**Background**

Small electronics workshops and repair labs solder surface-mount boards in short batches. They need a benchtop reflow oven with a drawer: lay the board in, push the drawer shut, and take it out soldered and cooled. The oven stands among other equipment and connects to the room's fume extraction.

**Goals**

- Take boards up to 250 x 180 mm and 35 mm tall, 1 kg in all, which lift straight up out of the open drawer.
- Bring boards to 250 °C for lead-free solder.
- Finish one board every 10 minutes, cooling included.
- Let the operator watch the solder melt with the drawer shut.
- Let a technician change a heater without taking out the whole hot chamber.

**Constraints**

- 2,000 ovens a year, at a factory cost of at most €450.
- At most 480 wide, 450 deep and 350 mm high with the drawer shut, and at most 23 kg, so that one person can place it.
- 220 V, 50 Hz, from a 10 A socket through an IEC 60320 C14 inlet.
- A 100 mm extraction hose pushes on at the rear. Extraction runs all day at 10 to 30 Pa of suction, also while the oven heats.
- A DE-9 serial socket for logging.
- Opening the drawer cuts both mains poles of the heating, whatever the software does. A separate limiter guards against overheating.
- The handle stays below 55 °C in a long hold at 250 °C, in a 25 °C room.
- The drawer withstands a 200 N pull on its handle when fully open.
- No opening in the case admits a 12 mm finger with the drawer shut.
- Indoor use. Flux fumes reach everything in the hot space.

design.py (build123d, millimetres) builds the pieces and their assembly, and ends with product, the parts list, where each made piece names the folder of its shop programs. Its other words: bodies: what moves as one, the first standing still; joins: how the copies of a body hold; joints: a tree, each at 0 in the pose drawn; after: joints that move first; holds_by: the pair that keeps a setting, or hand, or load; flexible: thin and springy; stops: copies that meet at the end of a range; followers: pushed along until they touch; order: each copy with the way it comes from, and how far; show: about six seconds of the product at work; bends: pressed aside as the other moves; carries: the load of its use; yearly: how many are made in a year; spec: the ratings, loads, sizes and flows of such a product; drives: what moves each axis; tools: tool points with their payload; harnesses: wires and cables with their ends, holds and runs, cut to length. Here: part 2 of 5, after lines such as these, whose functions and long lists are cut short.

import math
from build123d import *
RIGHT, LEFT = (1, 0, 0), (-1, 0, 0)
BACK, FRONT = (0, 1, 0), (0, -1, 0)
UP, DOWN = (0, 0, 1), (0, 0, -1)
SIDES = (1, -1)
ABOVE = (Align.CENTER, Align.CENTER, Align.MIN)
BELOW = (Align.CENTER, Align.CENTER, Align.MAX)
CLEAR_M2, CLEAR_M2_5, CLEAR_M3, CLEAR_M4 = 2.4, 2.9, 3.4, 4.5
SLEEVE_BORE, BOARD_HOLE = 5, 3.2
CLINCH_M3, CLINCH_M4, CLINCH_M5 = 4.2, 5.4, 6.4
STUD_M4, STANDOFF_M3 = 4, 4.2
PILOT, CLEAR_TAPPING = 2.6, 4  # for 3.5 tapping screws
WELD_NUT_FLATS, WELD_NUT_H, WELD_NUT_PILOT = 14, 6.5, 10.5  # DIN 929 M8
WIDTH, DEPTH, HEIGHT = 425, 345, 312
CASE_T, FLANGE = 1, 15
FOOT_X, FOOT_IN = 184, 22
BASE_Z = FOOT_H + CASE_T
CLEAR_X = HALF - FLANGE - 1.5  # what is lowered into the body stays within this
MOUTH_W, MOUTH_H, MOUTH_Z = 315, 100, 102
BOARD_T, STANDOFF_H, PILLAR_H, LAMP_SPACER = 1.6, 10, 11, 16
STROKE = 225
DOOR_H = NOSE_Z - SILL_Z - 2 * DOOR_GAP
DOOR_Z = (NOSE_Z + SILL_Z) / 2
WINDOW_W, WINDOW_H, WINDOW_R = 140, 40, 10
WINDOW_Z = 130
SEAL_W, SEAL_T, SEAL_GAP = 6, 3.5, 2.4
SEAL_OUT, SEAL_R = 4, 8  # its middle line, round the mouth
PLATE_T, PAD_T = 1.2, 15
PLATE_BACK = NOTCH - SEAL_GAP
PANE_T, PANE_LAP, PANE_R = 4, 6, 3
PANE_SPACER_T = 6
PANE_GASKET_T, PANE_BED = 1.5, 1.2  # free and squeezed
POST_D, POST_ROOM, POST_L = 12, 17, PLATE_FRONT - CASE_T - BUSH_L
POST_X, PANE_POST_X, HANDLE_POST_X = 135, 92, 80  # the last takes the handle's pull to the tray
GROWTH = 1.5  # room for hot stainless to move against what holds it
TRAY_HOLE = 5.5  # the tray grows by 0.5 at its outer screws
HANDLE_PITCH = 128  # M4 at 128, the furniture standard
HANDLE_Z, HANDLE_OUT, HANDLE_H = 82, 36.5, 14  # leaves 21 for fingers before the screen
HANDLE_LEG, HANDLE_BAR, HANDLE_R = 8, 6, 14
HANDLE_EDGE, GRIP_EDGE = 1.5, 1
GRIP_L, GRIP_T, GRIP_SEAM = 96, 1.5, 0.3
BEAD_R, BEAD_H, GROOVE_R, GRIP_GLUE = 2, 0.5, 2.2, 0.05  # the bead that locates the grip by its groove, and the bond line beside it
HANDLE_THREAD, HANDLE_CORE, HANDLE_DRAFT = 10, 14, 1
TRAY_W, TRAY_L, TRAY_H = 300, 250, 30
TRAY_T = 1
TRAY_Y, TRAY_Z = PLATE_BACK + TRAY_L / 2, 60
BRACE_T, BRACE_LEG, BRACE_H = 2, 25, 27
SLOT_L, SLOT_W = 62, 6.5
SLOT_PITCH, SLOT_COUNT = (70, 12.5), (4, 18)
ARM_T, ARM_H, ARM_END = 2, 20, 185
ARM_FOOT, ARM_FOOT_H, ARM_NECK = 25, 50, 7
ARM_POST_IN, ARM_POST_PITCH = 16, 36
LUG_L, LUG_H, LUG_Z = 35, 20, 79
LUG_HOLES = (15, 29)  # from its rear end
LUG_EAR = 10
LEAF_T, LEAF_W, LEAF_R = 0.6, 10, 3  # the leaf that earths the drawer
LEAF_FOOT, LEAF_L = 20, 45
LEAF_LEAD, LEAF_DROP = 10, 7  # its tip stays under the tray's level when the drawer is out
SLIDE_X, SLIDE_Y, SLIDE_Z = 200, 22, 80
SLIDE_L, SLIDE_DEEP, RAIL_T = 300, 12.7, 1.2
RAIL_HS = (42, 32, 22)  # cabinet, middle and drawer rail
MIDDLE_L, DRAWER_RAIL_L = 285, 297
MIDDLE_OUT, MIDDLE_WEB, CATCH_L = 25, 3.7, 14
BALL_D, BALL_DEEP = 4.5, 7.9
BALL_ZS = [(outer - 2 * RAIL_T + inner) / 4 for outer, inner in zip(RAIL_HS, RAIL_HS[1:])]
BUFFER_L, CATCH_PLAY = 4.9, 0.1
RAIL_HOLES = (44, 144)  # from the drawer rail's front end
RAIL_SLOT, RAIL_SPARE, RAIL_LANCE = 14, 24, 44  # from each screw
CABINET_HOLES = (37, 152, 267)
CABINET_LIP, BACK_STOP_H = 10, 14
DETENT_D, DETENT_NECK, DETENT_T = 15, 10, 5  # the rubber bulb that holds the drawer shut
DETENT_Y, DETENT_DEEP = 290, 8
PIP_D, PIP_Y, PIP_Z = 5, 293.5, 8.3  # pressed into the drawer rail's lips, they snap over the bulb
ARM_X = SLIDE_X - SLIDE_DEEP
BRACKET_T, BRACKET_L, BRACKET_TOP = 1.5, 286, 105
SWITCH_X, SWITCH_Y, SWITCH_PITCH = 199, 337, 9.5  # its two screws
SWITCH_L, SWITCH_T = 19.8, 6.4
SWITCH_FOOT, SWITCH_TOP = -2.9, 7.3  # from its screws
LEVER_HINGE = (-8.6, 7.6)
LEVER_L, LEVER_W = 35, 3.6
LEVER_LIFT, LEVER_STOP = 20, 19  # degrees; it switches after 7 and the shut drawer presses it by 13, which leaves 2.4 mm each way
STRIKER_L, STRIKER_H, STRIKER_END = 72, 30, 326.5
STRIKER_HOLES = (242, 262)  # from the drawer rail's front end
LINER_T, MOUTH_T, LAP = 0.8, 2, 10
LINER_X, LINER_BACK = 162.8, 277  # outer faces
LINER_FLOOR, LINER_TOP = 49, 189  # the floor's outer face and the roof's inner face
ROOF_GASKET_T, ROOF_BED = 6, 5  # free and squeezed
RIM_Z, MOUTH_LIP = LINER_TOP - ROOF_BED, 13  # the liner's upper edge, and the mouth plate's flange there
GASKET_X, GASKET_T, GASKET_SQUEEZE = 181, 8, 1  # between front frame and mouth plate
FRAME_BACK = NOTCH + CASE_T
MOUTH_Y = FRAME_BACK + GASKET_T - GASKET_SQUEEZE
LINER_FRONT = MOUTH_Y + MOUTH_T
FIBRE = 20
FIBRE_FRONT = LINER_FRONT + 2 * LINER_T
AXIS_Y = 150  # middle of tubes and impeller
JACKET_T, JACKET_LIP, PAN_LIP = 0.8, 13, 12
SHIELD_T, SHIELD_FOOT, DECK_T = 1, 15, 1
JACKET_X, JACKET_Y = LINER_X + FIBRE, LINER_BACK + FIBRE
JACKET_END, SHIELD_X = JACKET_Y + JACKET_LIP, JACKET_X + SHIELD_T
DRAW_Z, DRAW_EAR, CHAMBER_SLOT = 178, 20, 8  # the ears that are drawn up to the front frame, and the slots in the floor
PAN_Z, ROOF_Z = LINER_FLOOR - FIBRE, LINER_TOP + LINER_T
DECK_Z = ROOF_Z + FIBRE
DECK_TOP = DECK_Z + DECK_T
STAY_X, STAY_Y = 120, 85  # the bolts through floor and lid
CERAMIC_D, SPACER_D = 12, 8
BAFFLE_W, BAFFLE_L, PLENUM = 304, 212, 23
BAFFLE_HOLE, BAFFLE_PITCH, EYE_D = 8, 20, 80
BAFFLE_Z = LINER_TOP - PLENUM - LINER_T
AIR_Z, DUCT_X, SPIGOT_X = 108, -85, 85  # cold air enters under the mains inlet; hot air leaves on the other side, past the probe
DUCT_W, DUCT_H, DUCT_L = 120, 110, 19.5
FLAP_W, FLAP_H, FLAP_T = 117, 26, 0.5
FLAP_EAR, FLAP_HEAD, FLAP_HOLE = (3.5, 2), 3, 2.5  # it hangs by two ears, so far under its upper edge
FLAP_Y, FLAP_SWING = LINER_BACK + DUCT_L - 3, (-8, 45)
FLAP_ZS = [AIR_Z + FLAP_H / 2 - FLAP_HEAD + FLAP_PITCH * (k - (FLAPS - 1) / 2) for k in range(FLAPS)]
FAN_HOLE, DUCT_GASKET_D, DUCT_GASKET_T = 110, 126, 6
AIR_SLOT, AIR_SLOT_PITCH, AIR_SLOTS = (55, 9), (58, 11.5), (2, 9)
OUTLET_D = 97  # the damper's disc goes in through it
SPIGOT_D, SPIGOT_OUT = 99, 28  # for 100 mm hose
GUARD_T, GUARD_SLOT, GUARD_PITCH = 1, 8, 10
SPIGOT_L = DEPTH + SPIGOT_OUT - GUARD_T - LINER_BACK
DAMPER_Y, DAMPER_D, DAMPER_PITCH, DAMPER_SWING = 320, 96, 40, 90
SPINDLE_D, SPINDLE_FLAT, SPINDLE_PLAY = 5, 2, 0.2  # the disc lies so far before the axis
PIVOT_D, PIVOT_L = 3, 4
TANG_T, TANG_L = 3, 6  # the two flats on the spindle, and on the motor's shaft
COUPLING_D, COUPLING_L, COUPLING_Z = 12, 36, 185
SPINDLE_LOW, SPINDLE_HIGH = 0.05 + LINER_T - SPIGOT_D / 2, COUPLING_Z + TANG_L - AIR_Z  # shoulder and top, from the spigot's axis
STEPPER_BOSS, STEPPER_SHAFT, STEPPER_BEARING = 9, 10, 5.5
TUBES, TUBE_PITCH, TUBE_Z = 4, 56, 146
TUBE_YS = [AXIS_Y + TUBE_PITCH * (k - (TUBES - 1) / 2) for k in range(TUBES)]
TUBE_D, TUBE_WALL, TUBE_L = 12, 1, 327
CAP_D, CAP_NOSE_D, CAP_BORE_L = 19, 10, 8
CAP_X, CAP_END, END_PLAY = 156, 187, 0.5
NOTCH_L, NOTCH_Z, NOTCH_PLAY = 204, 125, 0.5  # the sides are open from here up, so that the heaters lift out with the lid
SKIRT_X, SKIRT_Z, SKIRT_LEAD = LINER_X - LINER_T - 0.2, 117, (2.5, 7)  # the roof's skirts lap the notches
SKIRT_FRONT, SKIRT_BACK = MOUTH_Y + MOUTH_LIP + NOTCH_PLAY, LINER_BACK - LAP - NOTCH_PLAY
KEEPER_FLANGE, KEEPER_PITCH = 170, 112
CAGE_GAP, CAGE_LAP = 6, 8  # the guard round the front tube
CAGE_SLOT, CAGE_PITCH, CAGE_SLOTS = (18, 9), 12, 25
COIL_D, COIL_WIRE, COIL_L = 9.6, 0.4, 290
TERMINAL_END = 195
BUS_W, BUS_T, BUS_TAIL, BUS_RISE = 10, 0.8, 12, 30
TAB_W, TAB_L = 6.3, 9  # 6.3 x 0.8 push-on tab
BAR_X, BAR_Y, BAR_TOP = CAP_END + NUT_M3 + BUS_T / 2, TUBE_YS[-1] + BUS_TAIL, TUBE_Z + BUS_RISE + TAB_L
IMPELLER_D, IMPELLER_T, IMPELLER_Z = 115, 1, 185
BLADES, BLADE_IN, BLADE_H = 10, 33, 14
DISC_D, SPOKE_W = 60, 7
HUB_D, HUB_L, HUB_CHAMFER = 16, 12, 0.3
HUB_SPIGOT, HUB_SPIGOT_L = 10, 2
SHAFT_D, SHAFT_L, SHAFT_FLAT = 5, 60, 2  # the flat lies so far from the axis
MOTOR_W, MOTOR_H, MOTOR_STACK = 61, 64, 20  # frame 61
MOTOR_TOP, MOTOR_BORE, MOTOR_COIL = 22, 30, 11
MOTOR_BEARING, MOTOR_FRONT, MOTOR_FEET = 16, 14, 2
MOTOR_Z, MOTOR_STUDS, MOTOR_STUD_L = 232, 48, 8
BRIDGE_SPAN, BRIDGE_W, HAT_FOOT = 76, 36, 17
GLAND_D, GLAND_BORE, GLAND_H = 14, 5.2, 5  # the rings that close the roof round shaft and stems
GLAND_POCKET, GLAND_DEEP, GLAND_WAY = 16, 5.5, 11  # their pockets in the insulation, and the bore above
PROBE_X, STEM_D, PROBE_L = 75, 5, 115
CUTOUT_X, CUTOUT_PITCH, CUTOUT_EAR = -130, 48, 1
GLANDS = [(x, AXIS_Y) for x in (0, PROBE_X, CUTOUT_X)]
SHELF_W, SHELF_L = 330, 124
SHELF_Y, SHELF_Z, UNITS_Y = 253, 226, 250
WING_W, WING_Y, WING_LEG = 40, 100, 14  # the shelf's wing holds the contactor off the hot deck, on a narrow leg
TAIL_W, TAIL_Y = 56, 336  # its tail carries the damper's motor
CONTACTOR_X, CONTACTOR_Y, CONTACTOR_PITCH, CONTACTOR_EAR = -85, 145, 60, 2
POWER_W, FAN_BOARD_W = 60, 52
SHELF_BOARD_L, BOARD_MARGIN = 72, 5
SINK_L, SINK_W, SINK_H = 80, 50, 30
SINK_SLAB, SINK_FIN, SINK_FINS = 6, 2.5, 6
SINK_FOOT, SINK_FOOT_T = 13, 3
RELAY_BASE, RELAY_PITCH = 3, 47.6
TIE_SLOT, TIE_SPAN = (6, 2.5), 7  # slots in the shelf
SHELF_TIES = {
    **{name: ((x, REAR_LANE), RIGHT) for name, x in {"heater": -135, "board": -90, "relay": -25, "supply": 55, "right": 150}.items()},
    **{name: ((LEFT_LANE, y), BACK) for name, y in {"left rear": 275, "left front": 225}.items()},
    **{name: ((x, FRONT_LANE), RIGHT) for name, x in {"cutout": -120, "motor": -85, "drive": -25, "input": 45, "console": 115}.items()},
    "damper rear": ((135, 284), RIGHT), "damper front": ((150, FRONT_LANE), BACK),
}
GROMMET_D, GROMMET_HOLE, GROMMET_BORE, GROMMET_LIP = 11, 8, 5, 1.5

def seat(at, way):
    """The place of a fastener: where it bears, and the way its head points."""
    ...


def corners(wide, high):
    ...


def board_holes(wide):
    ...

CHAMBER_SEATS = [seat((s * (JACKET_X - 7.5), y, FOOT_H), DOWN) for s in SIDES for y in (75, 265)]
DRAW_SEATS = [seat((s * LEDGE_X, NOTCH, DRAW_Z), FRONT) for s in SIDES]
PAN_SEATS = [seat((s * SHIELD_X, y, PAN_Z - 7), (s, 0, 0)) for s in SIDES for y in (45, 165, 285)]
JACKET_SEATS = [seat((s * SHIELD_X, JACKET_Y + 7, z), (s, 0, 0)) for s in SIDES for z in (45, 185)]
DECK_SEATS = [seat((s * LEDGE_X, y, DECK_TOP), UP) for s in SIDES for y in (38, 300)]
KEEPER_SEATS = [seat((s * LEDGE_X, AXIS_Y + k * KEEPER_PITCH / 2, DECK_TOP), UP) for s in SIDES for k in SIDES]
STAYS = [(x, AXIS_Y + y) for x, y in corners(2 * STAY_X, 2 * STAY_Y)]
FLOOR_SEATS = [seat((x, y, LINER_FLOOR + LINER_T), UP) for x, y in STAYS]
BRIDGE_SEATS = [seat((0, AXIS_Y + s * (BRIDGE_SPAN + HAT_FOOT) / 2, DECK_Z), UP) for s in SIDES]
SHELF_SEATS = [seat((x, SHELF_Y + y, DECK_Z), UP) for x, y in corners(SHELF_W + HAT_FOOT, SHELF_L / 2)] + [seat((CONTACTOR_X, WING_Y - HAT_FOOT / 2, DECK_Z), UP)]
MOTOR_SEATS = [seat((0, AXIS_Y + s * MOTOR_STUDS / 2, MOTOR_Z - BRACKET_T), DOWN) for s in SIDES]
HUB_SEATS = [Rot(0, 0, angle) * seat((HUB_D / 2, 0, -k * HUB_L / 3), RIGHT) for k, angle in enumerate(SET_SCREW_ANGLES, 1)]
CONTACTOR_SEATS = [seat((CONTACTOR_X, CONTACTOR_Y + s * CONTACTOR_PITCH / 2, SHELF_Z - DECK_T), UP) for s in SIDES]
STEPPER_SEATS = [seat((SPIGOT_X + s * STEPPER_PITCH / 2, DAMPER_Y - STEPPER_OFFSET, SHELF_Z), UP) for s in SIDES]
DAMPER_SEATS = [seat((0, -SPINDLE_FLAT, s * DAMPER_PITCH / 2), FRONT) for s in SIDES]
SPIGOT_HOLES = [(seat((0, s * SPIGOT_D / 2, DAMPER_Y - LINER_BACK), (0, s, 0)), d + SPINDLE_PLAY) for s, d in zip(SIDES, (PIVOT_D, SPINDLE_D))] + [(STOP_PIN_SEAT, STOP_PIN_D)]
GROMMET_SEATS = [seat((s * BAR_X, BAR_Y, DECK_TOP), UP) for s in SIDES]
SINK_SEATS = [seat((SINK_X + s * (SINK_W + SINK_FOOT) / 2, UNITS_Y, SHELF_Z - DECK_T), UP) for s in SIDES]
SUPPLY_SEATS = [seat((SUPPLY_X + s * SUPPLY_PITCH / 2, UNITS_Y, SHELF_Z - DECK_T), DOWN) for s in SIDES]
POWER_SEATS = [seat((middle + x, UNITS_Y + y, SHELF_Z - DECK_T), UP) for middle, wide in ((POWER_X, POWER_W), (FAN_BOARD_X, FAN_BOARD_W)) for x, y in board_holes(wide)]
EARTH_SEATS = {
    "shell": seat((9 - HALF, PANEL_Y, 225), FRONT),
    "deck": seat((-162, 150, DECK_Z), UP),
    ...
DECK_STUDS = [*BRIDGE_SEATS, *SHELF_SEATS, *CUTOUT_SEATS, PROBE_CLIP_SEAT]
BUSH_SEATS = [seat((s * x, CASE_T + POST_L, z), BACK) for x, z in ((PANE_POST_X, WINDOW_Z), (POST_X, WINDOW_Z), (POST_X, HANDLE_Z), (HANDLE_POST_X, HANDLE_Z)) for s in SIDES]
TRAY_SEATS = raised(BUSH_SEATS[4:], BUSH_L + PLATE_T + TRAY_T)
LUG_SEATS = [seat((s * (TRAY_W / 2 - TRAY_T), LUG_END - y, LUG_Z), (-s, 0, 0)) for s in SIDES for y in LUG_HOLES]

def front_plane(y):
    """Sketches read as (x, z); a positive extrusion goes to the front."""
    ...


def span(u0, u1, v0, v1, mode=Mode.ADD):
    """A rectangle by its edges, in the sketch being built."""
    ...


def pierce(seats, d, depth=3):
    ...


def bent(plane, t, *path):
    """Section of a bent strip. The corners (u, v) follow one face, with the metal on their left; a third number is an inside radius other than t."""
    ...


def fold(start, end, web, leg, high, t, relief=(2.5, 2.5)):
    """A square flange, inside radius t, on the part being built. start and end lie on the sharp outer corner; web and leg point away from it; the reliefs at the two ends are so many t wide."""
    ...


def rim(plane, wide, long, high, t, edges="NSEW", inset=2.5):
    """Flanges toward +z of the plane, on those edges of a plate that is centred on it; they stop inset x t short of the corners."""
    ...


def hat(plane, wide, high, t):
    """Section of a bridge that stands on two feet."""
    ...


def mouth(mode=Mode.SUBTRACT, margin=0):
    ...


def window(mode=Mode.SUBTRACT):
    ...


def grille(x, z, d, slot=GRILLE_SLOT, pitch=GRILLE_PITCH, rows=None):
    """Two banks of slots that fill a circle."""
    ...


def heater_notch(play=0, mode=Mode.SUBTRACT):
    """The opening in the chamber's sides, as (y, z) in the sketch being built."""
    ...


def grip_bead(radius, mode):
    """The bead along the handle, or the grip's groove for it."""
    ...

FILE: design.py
def make_handle(tapped=True):
    """A bow that stands on y = 0; the die parts at z = 0."""
    wide, lean = HANDLE_PITCH + HANDLE_LEG, HANDLE_H / 2 * math.tan(math.radians(HANDLE_DRAFT))
    with BuildPart() as handle:
        with BuildSketch():
            RectangleRounded(wide, 2 * HANDLE_OUT, HANDLE_R)
        extrude(amount=HANDLE_H / 2, taper=HANDLE_DRAFT)
        with BuildSketch(Plane.XY.offset(HANDLE_H / 2)):
            RectangleRounded(wide - 2 * HANDLE_LEG, 2 * (HANDLE_OUT - HANDLE_BAR), HANDLE_R - HANDLE_BAR)
        extrude(amount=-HANDLE_H / 2, taper=HANDLE_DRAFT, mode=Mode.SUBTRACT)
        fillet(handle.edges().group_by(Axis.Z)[-1], HANDLE_EDGE)
        split(bisect_by=Plane.XZ)
        with BuildSketch(Plane.XY.offset(HANDLE_H / 2)):  # the grip's bed
            with Locations((0, -HANDLE_OUT)):
                RectangleRounded(GRIP_L + 2 * (GRIP_SEAM + lean), 2 * (GRIP_T + GRIP_GLUE + lean), 0.5)
        extrude(amount=-HANDLE_H / 2, taper=HANDLE_DRAFT, mode=Mode.SUBTRACT)
        mirror(about=Plane.XY)
        grip_bead(BEAD_R, Mode.ADD)
        if tapped:
            feet = [seat((s * HANDLE_PITCH / 2, 0, 0), BACK) for s in SIDES]
            pierce(feet, 4, HANDLE_THREAD)
            pierce(feet, 3.3, HANDLE_CORE)
    return handle.part


def make_handle_grip():
    """An extruded strip, let into the front of the bow."""
    with BuildPart() as grip:
        with BuildSketch(Plane.YZ) as section:
            span(-HANDLE_OUT, GRIP_T - HANDLE_OUT, -HANDLE_H / 2, HANDLE_H / 2)
            fillet(section.vertices().group_by(Axis.X)[0], GRIP_EDGE)
            fillet(section.vertices().group_by(Axis.X)[-1], 0.4)
        extrude(amount=GRIP_L / 2, both=True)
        grip_bead(GROOVE_R, Mode.SUBTRACT)
    return grip.part


def make_window_pane():
    with BuildPart() as pane:
        with BuildSketch():
            RectangleRounded(WINDOW_W + 2 * PANE_LAP, WINDOW_H + 2 * PANE_LAP, PANE_R)
        extrude(amount=PANE_T)
    return pane.part


def pane_frame(thick):
    with BuildPart() as frame:
        with BuildSketch():
            RectangleRounded(WINDOW_W + 2 * PANE_LAP, WINDOW_H + 2 * PANE_LAP, PANE_R)
            RectangleRounded(WINDOW_W + 1, WINDOW_H + 1, WINDOW_R, mode=Mode.SUBTRACT)
        extrude(amount=thick)
    return frame.part


def make_pane_spacer():
    """Drawn free; the inner plate squeezes it by a sixth between the panes."""
    return pane_frame(PANE_SPACER_T)


def make_pane_gasket():
    """Drawn free; it keeps the glass off the steel."""
    return pane_frame(PANE_GASKET_T)


def make_door_pad():
    with BuildPart() as pad:
        with BuildSketch(front_plane(CASE_T + PAD_T)):
            with Locations((0, DOOR_Z)):
                RectangleRounded(WIDTH - 4 * CASE_T, DOOR_H - 4 * CASE_T, 2)
            with Locations((0, WINDOW_Z)):
                RectangleRounded(WINDOW_W + 2 * PANE_LAP + 1, WINDOW_H + 2 * PANE_LAP + 1, PANE_R + 0.5, mode=Mode.SUBTRACT)
            with Locations(*[(s * (ARM_X - ARM_FOOT / 2), SLIDE_Z) for s in SIDES]):
                RectangleRounded(ARM_FOOT + 4, ARM_FOOT_H + 4, PANE_R + 0.5, mode=Mode.SUBTRACT)
            with Locations(*[(s * (HANDLE_POST_X + HANDLE_PITCH / 2) / 2, HANDLE_Z) for s in SIDES]):
                SlotCenterToCenter(HANDLE_POST_X - HANDLE_PITCH / 2, POST_ROOM, mode=Mode.SUBTRACT)
        extrude(amount=PAD_T)
        pierce(BUSH_SEATS[:-2], POST_ROOM, PAD_T)
    return pad.part


def make_inner_plate():
    """It grows from the middle, along its slots."""
    with BuildPart() as plate:
        with BuildSketch(front_plane(PLATE_BACK)):
            with Locations((0, DOOR_Z)):
                RectangleRounded(WIDTH - 2 * (CASE_T + GROWTH), DOOR_H - 2 * CASE_T - GROWTH, 1)
            window()
            with Locations(*[(s * (ARM_X - ARM_T / 2), SLIDE_Z) for s in SIDES]):  # the arms pass through
                RectangleRounded(ARM_T + 2 * GROWTH, ARM_H + 2 * GROWTH, 1, mode=Mode.SUBTRACT)
            with Locations(*[(place.position.X, place.position.Z) for place in BUSH_SEATS]):
                SlotCenterToCenter(GROWTH, CLEAR_M4, mode=Mode.SUBTRACT)
        extrude(amount=PLATE_T)
    return plate.part


def make_drawer_arm():
    """The drawer rail lies on x = 0; the foot points to -x, and stands on two posts of the cool front."""
    sole = CASE_T + POST_L
    with BuildPart() as arm:
        extrude(bent(Plane.XY, ARM_T, (-ARM_FOOT, sole), (0, sole), (0, ARM_END)), ARM_H / 2, both=True)
        fillet(arm.edges().filter_by(Axis.X).group_by(Axis.Y)[-1], 5)
        with BuildSketch(front_plane(sole + ARM_T)) as foot:
            span(-ARM_FOOT, -ARM_NECK, -ARM_FOOT_H / 2, ARM_FOOT_H / 2)
            fillet(foot.vertices(), 3)
            with Locations((-ARM_POST_IN, 0)), GridLocations(0, ARM_POST_PITCH, 1, 2):
                Circle(CLEAR_M4 / 2, mode=Mode.SUBTRACT)
        extrude(amount=ARM_T)
        pierce([seat((0, SLIDE_Y + y, 0), RIGHT) for y in RAIL_HOLES], 4)  # M4
    return arm.part


def make_striker():
    """It lies on the right drawer rail at x = 0, and reaches past the slide's end to the switch's lever."""
    with BuildPart() as striker:
        with BuildSketch(Plane.YZ) as plate:
            span(STRIKER_END - STRIKER_L, STRIKER_END, -ARM_H / 2, STRIKER_H - ARM_H / 2)
            fillet(plate.vertices(), 1)
            with Locations(*[(SLIDE_Y + y, 0) for y in STRIKER_HOLES]):
                Circle(2, mode=Mode.SUBTRACT)  # M4
        extrude(amount=-ARM_T)
    return striker.part


def make_tray():
    floor = Plane.XY.shift_origin((0, TRAY_Y)).offset(TRAY_Z)
    with BuildPart() as tray:
        with BuildSketch(floor):
            Rectangle(TRAY_W, TRAY_L)
            with GridLocations(*SLOT_PITCH, *SLOT_COUNT):
                SlotOverall(SLOT_L, SLOT_W, mode=Mode.SUBTRACT)
        extrude(amount=TRAY_T)
        rim(floor, TRAY_W, TRAY_L, TRAY_H, TRAY_T)
        pierce(TRAY_SEATS, TRAY_HOLE)
        pierce(LUG_SEATS, CLEAR_M4)
    return tray.part


def make_tray_brace():
    """It lines the tray's front, ties the sides to it, and spreads the handle's pull."""
    x, y = TRAY_W / 2 - TRAY_T, PLATE_BACK + TRAY_T
    with BuildPart() as brace:
        extrude(bent(Plane.XY.offset(TRAY_Z + TRAY_H), BRACE_T, (-x, y + BRACE_LEG), (-x, y), (x, y), (x, y + BRACE_LEG)), BRACE_H, dir=DOWN)
        pierce(TRAY_SEATS, TRAY_HOLE)
    return brace.part


def make_earth_leaf():
    """It stands on the liner's floor and wipes the tray's underside, over y = 0, through the whole stroke."""
    rise = TRAY_Z - LINER_FLOOR - LINER_T - LEAF_T / 2
    with BuildPart() as leaf:
        extrude(bent(Plane.YZ, LEAF_T, (-LEAF_LEAD, rise - LEAF_DROP), (0, rise, LEAF_R), (LEAF_L, 0, LEAF_R), (LEAF_L + LEAF_FOOT, 0)), LEAF_W / 2, both=True)
    return leaf.part


def make_stop_lug():
    """It lies on the tray's side at x = 0; its ear catches behind the mouth plate."""
    with BuildPart() as lug:
        extrude(bent(Plane.XY, ARM_T, (LUG_EAR, 0), (0, 0), (0, -LUG_L)), LUG_H / 2, both=True)
        fillet(lug.edges().filter_by(Axis.X).group_by(Axis.Y)[0], 5)
        pierce([seat((0, -y, 0), LEFT) for y in LUG_HOLES], 4)  # M4
    return lug.part


# Chamber

def make_liner():
    t, inner = LINER_T, LINER_X - LINER_T
    with BuildPart() as liner:
        section = bent(front_plane(LINER_BACK), t, (-LINER_X, RIM_Z), (-LINER_X, LINER_FLOOR), (LINER_X, LINER_FLOOR), (LINER_X, RIM_Z))
        extrude(section, LINER_BACK - LINER_FRONT, dir=FRONT)
        for s in SIDES:  # laps for the mouth plate
            fold((s * inner, LINER_FRONT, LINER_FLOOR + LAP), (s * inner, LINER_FRONT, RIM_Z - LAP), BACK, (s, 0, 0), LAP, t, (1.5, 1.5))
        fold((LAP - LINER_X, LINER_FRONT, LINER_FLOOR + t), (LINER_X - LAP, LINER_FRONT, LINER_FLOOR + t), BACK, DOWN, LAP, t, (1.5, 1.5))
        with BuildSketch(Plane.YZ):
            heater_notch(mode=Mode.ADD)
        extrude(amount=LINER_X, both=True, mode=Mode.SUBTRACT)
        pierce(FLOOR_SEATS, CLEAR_M4)
    return liner.part


def make_mouth_plate():
    """It stiffens the liner's front and stops the drawer; its flange carries a roof gasket."""
    with BuildPart() as plate:
        with BuildSketch(front_plane(LINER_FRONT)):
            span(-LINER_X - LAP, LINER_X + LAP, LINER_FLOOR - LAP, RIM_Z)
            mouth()
        extrude(amount=MOUTH_T)
        fold((-SKIRT_X, MOUTH_Y, RIM_Z), (SKIRT_X, MOUTH_Y, RIM_Z), DOWN, BACK, MOUTH_LIP, MOUTH_T, (LAP, LAP))
    return plate.part


def make_mouth_gasket():
    """Drawn free, on the back of the front frame; the mouth plate squeezes it by an eighth."""
    with BuildPart() as gasket:
        with BuildSketch(front_plane(FRAME_BACK + GASKET_T)):
            span(-GASKET_X, GASKET_X, PAN_Z, DECK_Z)
            mouth(margin=2)
        extrude(amount=GASKET_T)
    return gasket.part


def make_roof_gasket():
    """Drawn free, on the liner's front and rear flange; the roof squeezes it by a sixth."""
    with BuildPart() as gasket:
        Box(2 * LINER_X, LAP, ROOF_GASKET_T, align=ABOVE)
    return gasket.part


def make_liner_back():
    t = LINER_T
    wide, high, middle = 2 * (LINER_X - t), RIM_Z - LINER_FLOOR - t, (RIM_Z + LINER_FLOOR + t) / 2
    with BuildPart() as back:
        with BuildSketch(front_plane(LINER_BACK)):
            with Locations((0, middle)):
                Rectangle(wide, high)
            with Locations((SPIGOT_X, AIR_Z)):
                Circle(OUTLET_D / 2, mode=Mode.SUBTRACT)
            with Locations((DUCT_X, AIR_Z)), GridLocations(*AIR_SLOT_PITCH, *AIR_SLOTS):
                SlotOverall(*AIR_SLOT, mode=Mode.SUBTRACT)
        extrude(amount=t)
        rim(Plane((0, LINER_BACK, middle), RIGHT, FRONT), wide, high, LAP, t)
    return back.part


def make_cooling_duct():
    """One of two like halves, which close over the flaps' ears; it has the holes of both hands."""
    x, z = DUCT_W / 2, DUCT_H / 2
    with BuildPart() as duct:
        extrude(bent(Plane.XZ, LINER_T, (0, -z), (x, -z), (x, z), (0, z)), DUCT_L, dir=BACK)
        pierce([seat((x, FLAP_Y - LINER_BACK, s * (pivot - AIR_Z)), RIGHT) for pivot in FLAP_ZS for s in SIDES], FLAP_HOLE)
    return duct.part


def make_shutter_flap():
    """It hangs shut by its weight and screens the idle fan from the chamber; 10 Pa blows it open."""
    with BuildPart() as flap:
        with BuildSketch(Plane.XZ) as blank:
            span(-FLAP_W / 2, FLAP_W / 2, FLAP_HEAD - FLAP_H, FLAP_HEAD)
            fillet(blank.vertices(), 1)
            Rectangle(FLAP_W + 2 * FLAP_EAR[0], FLAP_EAR[1])
        extrude(amount=FLAP_T / 2, both=True)
    return flap.part


def make_duct_gasket():
    """Drawn free, round the fan's hole in the jacket; the fan's frame squeezes it by a fifth."""
    with BuildPart() as gasket:
        Cylinder(DUCT_GASKET_D / 2, DUCT_GASKET_T, align=ABOVE)
        Hole(FAN_HOLE / 2)
    return gasket.part


def make_exhaust_spigot():
    with BuildPart() as spigot:
        Cylinder(SPIGOT_D / 2, SPIGOT_L, align=ABOVE)
        Hole(SPIGOT_D / 2 - LINER_T)
        for place, d in SPIGOT_HOLES:  # the damper's two bearings, and its stop
            pierce([place], d)
    return spigot.part


def tang(top):
    """Two flats on the end of the shaft being built."""
    with Locations((0, 0, top)), GridLocations(0, TANG_T + SPINDLE_D, 1, 2):
        Box(2 * SPINDLE_D, SPINDLE_D, TANG_L, align=BELOW, mode=Mode.SUBTRACT)


def make_damper_spindle():
    """It stands on its shoulder in the spigot, whose axis lies at z = 0."""
    with BuildPart() as spindle:
        with Locations((0, 0, SPINDLE_LOW)):
            Cylinder(SPINDLE_D / 2, SPINDLE_HIGH - SPINDLE_LOW, align=ABOVE)
            Cylinder(PIVOT_D / 2, PIVOT_L, align=BELOW)
        chamfer(spindle.edges().group_by(Axis.Z)[0], HUB_CHAMFER)
        with BuildSketch(front_plane(-SPINDLE_FLAT)):  # the disc's seat
            span(-SPINDLE_D, SPINDLE_D, SPINDLE_LOW, -SPINDLE_LOW - SPINDLE_PLAY)
        extrude(amount=SPINDLE_D, mode=Mode.SUBTRACT)
        tang(SPINDLE_HIGH)
        pierce(DAMPER_SEATS, 2.5, SPINDLE_D)  # M2.5
    return spindle.part


def make_damper_disc():
    """It is balanced about the spindle, so suction doesn't turn it, and stays clear of the bore, so flux doesn't gum it."""
    with BuildPart() as disc:
        with BuildSketch(front_plane(-SPINDLE_FLAT)):
            Circle(DAMPER_D / 2)
        extrude(amount=LINER_T)
        pierce(DAMPER_SEATS, CLEAR_M2_5)
    return disc.part


def make_damper_coupling():
    """Of steatite, it keeps the spindle's heat from the motor. It floats on both tangs, and lets go when the lid is lifted."""
    with BuildPart() as coupling:
        Cylinder(COUPLING_D / 2, COUPLING_L, align=ABOVE)
        chamfer(coupling.edges().filter_by(GeomType.CIRCLE), 0.5)
        with BuildSketch():
            Circle((SPINDLE_D + SPINDLE_PLAY) / 2)
            Rectangle(COUPLING_D, TANG_T + SPINDLE_PLAY, mode=Mode.INTERSECT)
        extrude(amount=COUPLING_L, mode=Mode.SUBTRACT)
        chamfer(coupling.faces().sort_by(Axis.Z)[-1].inner_wires()[0].edges(), 0.8)  # lead-in for the motor's shaft
    return coupling.part


def make_exhaust_guard():
    """It closes the spigot to fingers."""
    with BuildPart() as guard:
        with BuildSketch():
            Circle(SPIGOT_D / 2)
            grille(0, 0, SPIGOT_D - 7, GUARD_SLOT, GUARD_PITCH, SPIGOT_D // GUARD_PITCH)
        extrude(amount=GUARD_T)
    return guard.part


def make_ceramic_post():
    with BuildPart() as post:
        Cylinder(CERAMIC_D / 2, FIBRE, align=ABOVE)
        chamfer(post.edges().filter_by(GeomType.CIRCLE), 0.5)
        Hole(SLEEVE_BORE / 2)
    return post.part


def make_floor_insulation():
    with BuildPart() as slab:
        with BuildSketch(Plane.XY.offset(PAN_Z)):
            span(-JACKET_X, JACKET_X, FIBRE_FRONT, JACKET_Y)
            with Locations(*STAYS):
                Circle(CERAMIC_D / 2 + 1.5, mode=Mode.SUBTRACT)
        extrude(amount=FIBRE)
    return slab.part


def make_side_insulation():
    with BuildPart() as slab:
        with BuildSketch(Plane.YZ):
            span(FIBRE_FRONT, LINER_BACK, LINER_FLOOR, ROOF_Z)
            heater_notch()
        extrude(amount=FIBRE / 2, both=True)
    return slab.part


def make_tube_insulation():
    """Cemented to the keeper, it fills the notch in the side."""
    with BuildPart() as slab:
        with BuildSketch(Plane.YZ):
            span(FIBRE_FRONT, LINER_BACK, LINER_FLOOR, ROOF_Z)
            heater_notch(NOTCH_PLAY, Mode.INTERSECT)
            with Locations(*[(y, TUBE_Z) for y in TUBE_YS]):
                Circle(CAP_D / 2 + 0.5, mode=Mode.SUBTRACT)
        extrude(amount=FIBRE / 2, both=True)
    return slab.part


def make_back_insulation():
    with BuildPart() as slab:
        with BuildSketch(front_plane(JACKET_Y)):
            span(-JACKET_X, JACKET_X, LINER_FLOOR, ROOF_Z)
            with Locations((SPIGOT_X, AIR_Z)):
                Circle(SPIGOT_D / 2 + 0.5, mode=Mode.SUBTRACT)
            span(SPIGOT_X - SPIGOT_D / 6, SPIGOT_X + SPIGOT_D / 6, LINER_FLOOR, AIR_Z, Mode.SUBTRACT)  # no thin web under the spigot
            with Locations((DUCT_X, LINER_FLOOR)):  # it clears the flaps' ears
                RectangleRounded(DUCT_W + 2 * FLAP_EAR[0], DUCT_H + 2 * (AIR_Z - LINER_FLOOR + 1), 6, mode=Mode.SUBTRACT)
        extrude(amount=FIBRE)
    return slab.part


def make_roof_insulation():
    with BuildPart() as slab:
        with BuildSketch(Plane.XY.offset(ROOF_Z)):
            span(-JACKET_X, JACKET_X, LINER_FRONT, JACKET_Y)
            with Locations(*STAYS):
                Circle(CERAMIC_D / 2 + 1.5, mode=Mode.SUBTRACT)
        extrude(amount=FIBRE)
        with Locations(*[seat((x, y, ROOF_Z), DOWN) for x, y in GLANDS]):
            CounterBoreHole(GLAND_WAY / 2, GLAND_POCKET / 2, GLAND_DEEP)
    return slab.part


def make_jacket_pan():
    top, long = Plane((0, (MOUTH_Y + JACKET_Y) / 2, PAN_Z), RIGHT, DOWN), JACKET_Y - MOUTH_Y
    with BuildPart() as pan:
        with BuildSketch(top):
            Rectangle(2 * JACKET_X, long)
        extrude(amount=JACKET_T)
        rim(top, 2 * JACKET_X, long, PAN_LIP, JACKET_T)
        pierce([Pos(x, y, PAN_Z) for x, y in STAYS], CLEAR_M4)
        pierce(PAN_SEATS, PILOT)
    return pan.part


def make_jacket_back():
    with BuildPart() as back:
        section = bent(Plane.XY.offset(DECK_Z), JACKET_T, (-JACKET_X, JACKET_END), (-JACKET_X, JACKET_Y), (JACKET_X, JACKET_Y), (JACKET_X, JACKET_END))
        extrude(section, DECK_Z - PAN_Z + JACKET_LIP / 2, dir=DOWN)
        for x, d in ((DUCT_X, FAN_HOLE), (SPIGOT_X, SPIGOT_D + 2 * GROWTH)):
            pierce([seat((x, JACKET_Y, AIR_Z), BACK)], d)
        pierce(JACKET_SEATS, PILOT)
    return back.part

def make_right_shield():
    """The jacket's right side, which keeps the heat from the slide; its front edge stops on the frame and so sets the mouth gasket's squeeze."""
    t = SHIELD_T
    with BuildPart() as shield:
        section = bent(front_plane(JACKET_END), t, (SHIELD_X - SHIELD_FOOT, BASE_Z), (SHIELD_X, BASE_Z), (SHIELD_X, DECK_Z - t), (CLEAR_X, DECK_Z - t))
        extrude(section, JACKET_END - FRAME_BACK, dir=FRONT)
        fold((JACKET_X, FRAME_BACK, DRAW_Z - DRAW_EAR / 2), (JACKET_X, FRAME_BACK, DRAW_Z + DRAW_EAR / 2), BACK, RIGHT, CLEAR_X - JACKET_X, t, (1.5, 1.5))
        with BuildSketch(Plane.YZ):
            heater_notch(mode=Mode.ADD)
            with Locations((FOOT_IN, BASE_Z)):  # it clears the front foot's nut
                RectangleRounded(16, 16, 2)
        extrude(amount=CLEAR_X, mode=Mode.SUBTRACT)
        pierce(PAN_SEATS + JACKET_SEATS, CLEAR_TAPPING)
        pierce(CHAMBER_SEATS + DECK_SEATS + DRAW_SEATS, CLINCH_M4)
    return shield.part


def make_left_shield():
    right = make_right_shield()
    with BuildPart() as shield:
        mirror(right, about=Plane.YZ)
    return shield.part


def make_tube_keeper():
    """The right one. It hangs under the deck in the shield's notch; with it off, the heaters draw out of the lid."""
    t = SHIELD_T
    with BuildPart() as keeper:
        with BuildSketch(Plane.YZ.offset(JACKET_X)):
            span(FRAME_BACK, JACKET_END, NOTCH_Z, DECK_Z - 2.5 * t)
            heater_notch(NOTCH_PLAY, Mode.INTERSECT)
            with Locations(*[(y, TUBE_Z) for y in TUBE_YS]):
                Circle(CAP_NOSE_D / 2 + GROWTH, mode=Mode.SUBTRACT)
        extrude(amount=t)
        fold((JACKET_X, AXIS_Y - KEEPER_FLANGE / 2, DECK_Z), (JACKET_X, AXIS_Y + KEEPER_FLANGE / 2, DECK_Z), DOWN, RIGHT, CLEAR_X - JACKET_X, t, (1.5, 1.5))
        pierce(KEEPER_SEATS, CLINCH_M4)
    return keeper.part


def make_quartz_tube():
    with BuildPart() as tube:
        Cylinder(TUBE_D / 2, TUBE_L)
        Hole(TUBE_D / 2 - TUBE_WALL)
    return tube.part


def make_tube_cap():
    """Its body lies in the roof's skirt; its nose passes through the keeper, which limits its end play."""
    with BuildPart() as cap:
        Cylinder(CAP_D / 2, JACKET_X - END_PLAY - CAP_X, align=ABOVE)
        Cylinder(CAP_NOSE_D / 2, CAP_END - CAP_X, align=ABOVE)
        chamfer(cap.edges().filter_by(GeomType.CIRCLE).group_by(SortBy.RADIUS)[-1] + cap.edges().group_by(Axis.Z)[-1], 0.5)
        Hole(TUBE_D / 2 + 0.15, CAP_BORE_L)
        Hole(CLEAR_M3 / 2)
    return cap.part


def make_bus_bar():
    """Its tail rises, away from the hot terminals, to a tab under the deck."""
    reach, tail = TUBE_PITCH * (TUBES - 1) / 2, BAR_Y - AXIS_Y
    with BuildPart() as bar:
        with BuildSketch(Plane.YZ) as strip:
            span(-reach - BUS_W / 2, tail, -BUS_W / 2, BUS_W / 2)
            span(tail - BUS_W / 2, tail + BUS_W / 2, -BUS_W / 2, BUS_RISE)
            span(tail - TAB_W / 2, tail + TAB_W / 2, BUS_RISE, BUS_RISE + TAB_L)
            chamfer(strip.vertices().group_by(Axis.Y)[-1], 1)
            with GridLocations(TUBE_PITCH, 0, TUBES, 1):
                Circle(CLEAR_M3 / 2, mode=Mode.SUBTRACT)
        extrude(amount=BUS_T / 2, both=True)
    return bar.part


# Lid

def make_liner_roof():
    """Its skirts slide inside the liner and carry the heaters; its ends lie on the roof gaskets."""
    t = LINER_T
    skirt = [(SKIRT_X - SKIRT_LEAD[0], SKIRT_Z - SKIRT_LEAD[1]), (SKIRT_X, SKIRT_Z), (SKIRT_X, ROOF_Z)]
    with BuildPart() as roof:
        extrude(bent(front_plane(SKIRT_BACK), t, *skirt, *[(-x, z) for x, z in skirt[::-1]]), SKIRT_BACK - SKIRT_FRONT, dir=FRONT)
        with BuildSketch(Plane.XY.offset(LINER_TOP)):
            span(-SKIRT_X, SKIRT_X, LINER_FRONT, LINER_BACK - NOTCH_PLAY)
            for s in SIDES:  # bend reliefs
                span(s * (SKIRT_X - 2.5 * t), s * SKIRT_X, SKIRT_FRONT - 1, SKIRT_BACK + 1, Mode.SUBTRACT)
        extrude(amount=t)
        pierce([Pos(x, y, ROOF_Z) for x, y in GLANDS], STEM_D + 2 * GROWTH)
        pierce([Pos(x, y, ROOF_Z) for x, y in STAYS], CLEAR_M4)
        pierce([seat((s * SKIRT_X, y, TUBE_Z), RIGHT) for s in SIDES for y in TUBE_YS], CAP_D + 0.5)
    return roof.part


def make_gland_ring():
    """It lies on the roof in a pocket of the insulation, and floats with the shaft or stem that passes through it."""
    with BuildPart() as gland:
        Cylinder(GLAND_D / 2, GLAND_H, align=ABOVE)
        Hole(GLAND_BORE / 2)
    return gland.part


def make_baffle():
    """Air rises through the slotted eye to the impeller and falls through the holes; its rim keeps fingers out."""
    bolts, stems = corners(2 * STAY_X, 2 * STAY_Y), [(PROBE_X, 0), (CUTOUT_X, 0)]
    grid = [place.position for place in GridLocations(BAFFLE_PITCH, BAFFLE_PITCH, BAFFLE_W // BAFFLE_PITCH - 1, BAFFLE_L // BAFFLE_PITCH)]
    holes = [p for p in grid if p.length > (IMPELLER_D + BAFFLE_PITCH) / 2 and all((p - Vector(b)).length > 1.5 * BAFFLE_HOLE for b in bolts + stems)]
    with BuildPart() as baffle:
        with BuildSketch():
            Rectangle(BAFFLE_W, BAFFLE_L)
            grille(0, 0, EYE_D)
            with Locations(*holes, *stems):
                Circle(BAFFLE_HOLE / 2, mode=Mode.SUBTRACT)
            with Locations(*bolts):
                Circle(CLEAR_M4 / 2, mode=Mode.SUBTRACT)
        extrude(amount=LINER_T)
        rim(Plane.XY, BAFFLE_W, BAFFLE_L, PLENUM - 3, LINER_T)
    return baffle.part


def make_tube_guard():
    """Spot welded under the baffle, it keeps fingers and boards off the front heater."""
    t, reach = LINER_T, TUBE_D / 2 + CAGE_GAP
    y, z = TUBE_YS[0] - reach, TUBE_Z - reach
    with BuildPart() as guard:
        extrude(bent(Plane.YZ, t, (y + 2 * reach, z), (y, z), (y, BAFFLE_Z), (y - CAGE_LAP, BAFFLE_Z)), BAFFLE_W / 2, both=True)
        with BuildSketch(Plane((0, TUBE_YS[0], z), RIGHT, DOWN), Plane((0, y, (z + BAFFLE_Z) / 2), RIGHT, FRONT)):
            with GridLocations(CAGE_PITCH, 0, CAGE_SLOTS, 1):
                SlotOverall(*CAGE_SLOT, rotation=90)
        extrude(amount=t, mode=Mode.SUBTRACT)
    return guard.part


def make_baffle_spacer():
    with BuildPart() as spacer:
        Cylinder(SPACER_D / 2, PLENUM, align=ABOVE)
        Hole(SLEEVE_BORE / 2)
    return spacer.part


def make_deck():
    with BuildPart() as deck:
        with BuildSketch(Plane.XY.offset(DECK_Z)) as plate:
            span(-CLEAR_X, CLEAR_X, MOUTH_Y, JACKET_END)
            fillet(plate.vertices(), 3)
            with Locations((0, AXIS_Y), (CUTOUT_X, AXIS_Y)):
                Circle(STEM_D / 2 + 1, mode=Mode.SUBTRACT)
            with Locations((PROBE_X, AXIS_Y)):
                Circle(WELD_NUT_PILOT / 2 + 0.05, mode=Mode.SUBTRACT)
            with Locations(*STAYS):
                Circle(CLEAR_M4 / 2, mode=Mode.SUBTRACT)
        extrude(amount=DECK_T)
        pierce(DECK_SEATS + KEEPER_SEATS, CLEAR_M4)
        pierce(GROMMET_SEATS, GROMMET_HOLE)
        pierce([*DECK_STUDS, EARTH_SEATS["deck"]], STUD_M4)
    return deck.part


def make_motor_bridge():
    with BuildPart() as bridge:
        extrude(hat(Plane.YZ.shift_origin((0, AXIS_Y, DECK_TOP)), BRIDGE_SPAN, MOTOR_Z - DECK_TOP, BRACKET_T), BRIDGE_W / 2, both=True)
        with BuildSketch(Plane.XY.offset(MOTOR_Z)):  # room for the front bearing
            with Locations((0, AXIS_Y)):
                RectangleRounded(MOTOR_BEARING + 1, MOTOR_BORE + 7, 1)
        extrude(amount=-BRACKET_T, mode=Mode.SUBTRACT)
        pierce(BRIDGE_SEATS + MOTOR_SEATS, CLEAR_M4)
    return bridge.part


def make_impeller():
    """A disc under z = 0 with spokes, whose edges are folded down as radial blades."""
    t, tip = IMPELLER_T, IMPELLER_D / 2 - 0.5
    with BuildPart() as spoke:
        with BuildSketch():
            span(0, tip, -SPOKE_W, 0)
        extrude(amount=-t)
        fold((BLADE_IN, 0, 0), (tip, 0, 0), FRONT, DOWN, BLADE_H, t, (BLADE_IN, 1))
    with BuildPart() as impeller:
        Cylinder(DISC_D / 2, t, align=BELOW)
        with PolarLocations(0, BLADES):
            add(spoke.part)
        Hole(HUB_SPIGOT / 2 + 0.05)
    return impeller.part


def make_impeller_hub():
    """The impeller lies on its shoulder at z = 0."""
    with BuildPart() as hub:
        Cylinder(HUB_D / 2, HUB_L, align=BELOW)
        Cylinder(HUB_SPIGOT / 2, HUB_SPIGOT_L, align=ABOVE)
        chamfer(hub.edges().group_by(Axis.Z)[0] + hub.edges().group_by(Axis.Z)[-1], HUB_CHAMFER)
        Hole(SHAFT_D / 2)
        pierce(HUB_SEATS, 4, HUB_D / 2)  # M4 set screws
    return hub.part


# Electrics

def make_shelf():
    with BuildPart() as shelf:
        extrude(hat(Plane((0, SHELF_Y, DECK_TOP), RIGHT, FRONT), SHELF_W, SHELF_Z - DECK_TOP, DECK_T), SHELF_L / 2, both=True)
        with BuildSketch(Plane.XY.offset(SHELF_Z)) as ledges:  # wing and tail
            span(CONTACTOR_X - WING_W / 2, CONTACTOR_X + WING_W / 2, WING_Y + 4 * DECK_T, SHELF_Y)
            span(SPIGOT_X - TAIL_W / 2, SPIGOT_X + TAIL_W / 2, SHELF_Y, TAIL_Y)
            fillet(ledges.vertices(), 3)
        extrude(amount=-DECK_T)
        leg = bent(Plane.YZ.offset(CONTACTOR_X), DECK_T, (CONTACTOR_Y, SHELF_Z), (WING_Y, SHELF_Z), (WING_Y, DECK_TOP + DECK_T), (WING_Y - HAT_FOOT, DECK_TOP + DECK_T))
        extrude(leg, WING_LEG / 2, both=True)
        with BuildSketch(*[Plane((*at, SHELF_Z), along, UP) for at, along in SHELF_TIES.values()]):  # a bridge for each cable tie
            with GridLocations(0, TIE_SPAN, 1, 2):
                SlotOverall(*TIE_SLOT)
        extrude(amount=-DECK_T, mode=Mode.SUBTRACT)
        pierce(SHELF_SEATS, CLEAR_M4)
        pierce([*SINK_SEATS, *CONTACTOR_SEATS, EARTH_SEATS["shelf"]], STUD_M4)
        pierce([Pos(SPIGOT_X, DAMPER_Y, SHELF_Z)], STEPPER_BOSS + 2 * GROWTH)
        pierce(STEPPER_SEATS, CLINCH_M3)
        pierce(SUPPLY_SEATS, CLEAR_M3)
        pierce(POWER_SEATS, STANDOFF_M3)
    return shelf.part


def make_heat_sink():
    """The relay lies on the slab; air passes between the fins beneath it."""
    with BuildPart() as sink:
        with BuildSketch(Plane.XZ) as section:
            span(-SINK_W / 2, SINK_W / 2, SINK_H - SINK_SLAB, SINK_H)
            with GridLocations((SINK_W - SINK_FIN) / (SINK_FINS - 1), 0, SINK_FINS, 1):
                Rectangle(SINK_FIN, SINK_H, align=(Align.CENTER, Align.MIN))
            for s in SIDES:
                span(s * SINK_W / 2, s * (SINK_W / 2 + SINK_FOOT), 0, SINK_FOOT_T)
            fillet(section.vertices(), 0.8)
        extrude(amount=SINK_L / 2, both=True)
        pierce([Pos(0, s * RELAY_PITCH / 2, SINK_H) for s in SIDES], 4, SINK_SLAB)  # M4
        pierce([Pos(s * (SINK_W + SINK_FOOT) / 2, 0) for s in SIDES], CLEAR_M4, SINK_FOOT_T)
    return sink.part


def shelf_board(wide):
    with BuildPart() as board:
        with BuildSketch():
            RectangleRounded(wide, SHELF_BOARD_L, 2)
            with Locations(*board_holes(wide)):
                Circle(BOARD_HOLE / 2, mode=Mode.SUBTRACT)
        extrude(amount=BOARD_T)
    return board.part


def make_power_board():
    return shelf_board(POWER_W)


def make_fan_board():
    return shelf_board(FAN_BOARD_W)


# Bought units

def rail(high, web, lip, groove_zs, ball_z=None):
    """Section of one slide rail: x is the depth from the cabinet rail's back, which lies on x = 0."""
    way = math.copysign(RAIL_T, lip - web)
    with BuildSketch(Plane.XZ) as section:
        span(web, lip, -high / 2, high / 2)
        fillet(section.vertices().group_by(Axis.X)[-1 if lip < web else 0], 2 * RAIL_T)
        span(web + way, lip, RAIL_T - high / 2, high / 2 - RAIL_T, Mode.SUBTRACT)
        for z in groove_zs:
            with Locations(*[(-BALL_DEEP, s * z) for s in SIDES]):
                Circle(BALL_D / 2 + 0.03, mode=Mode.SUBTRACT)
        if ball_z:
            with Locations(*[(-BALL_DEEP, s * ball_z) for s in SIDES]):
                Circle(BALL_D / 2)
    return section.sketch


def make_cabinet_rail():
    with BuildPart() as part:
        extrude(rail(RAIL_HS[0], 0, -CABINET_LIP, [], BALL_ZS[0]), SLIDE_L, dir=BACK)
        with Locations((-CABINET_LIP / 2, SLIDE_L - RAIL_T / 2)):  # the stop at the back
            Box(CABINET_LIP, RAIL_T, BACK_STOP_H)
        pierce([seat((0, y, 0), RIGHT) for y in CABINET_HOLES], CLEAR_M4)
    return part.part


def make_middle_rail():
    with BuildPart() as part:
        extrude(rail(RAIL_HS[1], -MIDDLE_WEB, RAIL_T - SLIDE_DEEP, BALL_ZS[:1], BALL_ZS[1]), MIDDLE_L, dir=BACK)
        with Locations((-MIDDLE_WEB, CATCH_L / 2)):  # the catch at its nose
            Box(4, CATCH_L, 10, align=(Align.MAX, Align.CENTER, Align.CENTER))
        with BuildSketch(Plane.YZ.offset(-MIDDLE_WEB)):
            with Locations((CATCH_L / 2, 0)):
                RectangleRounded(CATCH_L, 24, 3)
                SlotOverall(14, 4, rotation=90, mode=Mode.SUBTRACT)
        extrude(amount=2)
        pierce([seat((-MIDDLE_WEB, y + MIDDLE_OUT, 0), RIGHT) for y in (STRIKER_HOLES[0] - STROKE, *CABINET_HOLES)], 9, 2)  # to reach the screws in the other two rails
    return part.part


def make_drawer_rail():
    lip = DETENT_T / 2 - DETENT_DEEP
    web = Plane.YZ.offset(RAIL_T - SLIDE_DEEP)
    with BuildPart() as part:
        extrude(rail(RAIL_HS[2], -SLIDE_DEEP, lip, BALL_ZS[1:]), DRAWER_RAIL_L, dir=BACK)
        with Locations(*[(-SLIDE_DEEP, y) for y in (0, STROKE - MIDDLE_OUT + CATCH_L + CATCH_PLAY)]):  # they push and pull the middle rail's catch
            Box(SLIDE_DEEP + lip, BUFFER_L, 10, align=(Align.MIN, Align.MIN, Align.CENTER))
        with BuildSketch(web):  # pips for the detent
            with Locations(*[(PIP_Y, s * PIP_Z) for s in SIDES]):
                Circle(PIP_D / 2)
            span(0, DRAWER_RAIL_L, 1 - RAIL_HS[2] / 2, RAIL_HS[2] / 2 - 1, Mode.INTERSECT)
        extrude(amount=SLIDE_DEEP - RAIL_T + lip)
        with BuildSketch(web):  # a raised lance
            with Locations((RAIL_HOLES[1] + RAIL_LANCE, 0)):
                SlotOverall(16, CLEAR_M4)
        extrude(amount=RAIL_T)
        with BuildSketch(web):
            with Locations(*[(y, 0) for y in RAIL_HOLES]):
                Circle(CLEAR_M4 / 2)
                with Locations((RAIL_SLOT, 0)):
                    SlotOverall(10, CLEAR_M4, rotation=90)
                with Locations((RAIL_SPARE, 0)):
                    Circle(CLEAR_M4 / 2)
            with Locations(*[(y, 0) for y in STRIKER_HOLES]):
                Circle(CLEAR_M4 / 2)
        extrude(amount=-RAIL_T, mode=Mode.SUBTRACT)
    return part.part


def make_slide_detent():
    """It is pushed over the cabinet rail's stop; the drawer rail's pips bear on the back of its hollow bulb and draw the drawer shut."""
    with BuildPart() as detent:
        with BuildSketch(Plane.YZ.offset(-DETENT_DEEP)):
            span(DETENT_Y, SLIDE_L, -DETENT_NECK / 2, DETENT_NECK / 2)
            with Locations((SLIDE_L - RAIL_T / 2, 0)):
                RectangleRounded(RAIL_T + 3, BACK_STOP_H + 4, 1)
                Rectangle(RAIL_T, BACK_STOP_H, mode=Mode.SUBTRACT)
            with Locations((DETENT_Y, 0)):
                Circle(DETENT_D / 2)
                Circle(DETENT_D / 5, mode=Mode.SUBTRACT)
        extrude(amount=DETENT_T / 2, both=True)
    return detent.part


def make_door_seal():
    """A thin knitted tube, drawn free. Flattened by 30% it pushes back with 8 N in all, which the slides' detents hold."""
    with BuildSketch(front_plane(PLATE_BACK)) as run:
        with Locations((0, MOUTH_Z)):
            RectangleRounded(MOUTH_W + 2 * SEAL_OUT, MOUTH_H + 2 * SEAL_OUT, SEAL_R)
    with BuildPart() as seal:
        with BuildSketch(Plane((MOUTH_W / 2 + SEAL_OUT, PLATE_BACK, MOUTH_Z))):
            SlotOverall(2 * SEAL_T, SEAL_W, rotation=90)
            span(-SEAL_W, SEAL_W, 0, SEAL_T, Mode.INTERSECT)
        sweep(path=run.sketch.face().outer_wire())
    return seal.part


def make_drawer_switch():
    """It lies with one side on z = 0; the lever is at +y, and its leads leave at +x."""
    with BuildPart() as case:
        with BuildSketch() as outline:
            span(-SWITCH_L / 2, SWITCH_L / 2, SWITCH_FOOT, SWITCH_TOP)
            chamfer(outline.vertices(), 0.4)
            with Locations(LEVER_HINGE):
                Circle(1.2)
            with GridLocations(SWITCH_PITCH, 0, 2, 1):
                Circle(CLEAR_M2 / 2, mode=Mode.SUBTRACT)
        extrude(amount=SWITCH_T)
        with BuildSketch(Plane.XY.offset(SWITCH_T / 2)):  # room for hinge and plunger
            span(-SWITCH_L / 2, 0, SWITCH_TOP, SWITCH_TOP + 3)
            span(-4.2, -0.6, SWITCH_TOP - 3, SWITCH_TOP)
            with Locations(LEVER_HINGE):
                Circle(0.65)
        extrude(amount=LEVER_W / 2 + 0.1, both=True, mode=Mode.SUBTRACT)
    return case.part


def make_switch_lever():
    """Lever and plunger, released."""
    with BuildPart() as lever:
        with Locations(Pos(*LEVER_HINGE, SWITCH_T / 2) * Rot(0, 0, LEVER_LIFT)):
            Cylinder(0.6, LEVER_W)
            Box(LEVER_L, 0.3, LEVER_W, align=(Align.MIN, Align.CENTER, Align.CENTER))
            with Locations(seat((6, 0, 0), FRONT)):
                Cylinder(1, 2.5, align=ABOVE)
    return lever.part


def make_heating_coil():
    """121 ohms: 370 turns of 0.4 wire, with an M3 stud at each end."""
    root = CAP_X + CAP_BORE_L
    with BuildPart() as coil:
        with BuildSketch(Plane.XZ):
            r, end = COIL_D / 2, COIL_L / 2
            Polygon((r - COIL_WIRE, 0), (r, 0), (r, end), (1.5, end + 5), (1.5, root - 2), (3.5, root - 2), (3.5, root), (1.5, root), (1.5, TERMINAL_END), (0, TERMINAL_END), (0, end + 5), (r - COIL_WIRE, end), align=None)
            mirror(about=Plane.XZ)
        revolve(axis=Axis.Z)
    return coil.part


def make_motor_stator():
    """Laminations and both bearing brackets; the feet lie on z = 0 and the shaft points to +z."""
    a, b, middle = MOTOR_W / 2 - 1, MOTOR_BORE / 2 + 1, -MOTOR_FEET - MOTOR_STACK / 2
    with BuildPart() as stator:
        with BuildSketch(Plane.XZ):
            span(-a, a, -MOTOR_FEET, 0)
            span(-b - 2, b + 2, 0, 7)
            span(-b, b, -MOTOR_FEET, 5, Mode.SUBTRACT)
        extrude(amount=6.5, both=True)
        with Locations((0, 0, 5)):
            Cylinder(MOTOR_BEARING / 2, MOTOR_FRONT - 5, align=ABOVE)
        fillet(stator.faces().sort_by(Axis.Z)[-1].edges(), 2)
        mirror(about=Plane.XY.offset(middle))
        with BuildSketch(Plane.XY.offset(middle)) as lamination:
            span(-MOTOR_W / 2, MOTOR_W / 2, MOTOR_TOP - MOTOR_H, MOTOR_TOP)
            fillet(lamination.vertices(), 4)
            Circle(MOTOR_BORE / 2, mode=Mode.SUBTRACT)
            with Locations((0, MOTOR_TOP - MOTOR_H + 0.2 * MOTOR_W)):  # window for the coil
                Rectangle(0.6 * MOTOR_W, MOTOR_COIL + 0.5, align=(Align.CENTER, Align.MIN), mode=Mode.SUBTRACT)
        extrude(amount=MOTOR_STACK / 2, both=True)
        with Locations(*[(s * MOTOR_STUDS / 2, 0) for s in SIDES]):
            Cylinder(2, MOTOR_STUD_L, align=ABOVE)
        Hole(SHAFT_D / 2 + 0.02)
    return stator.part
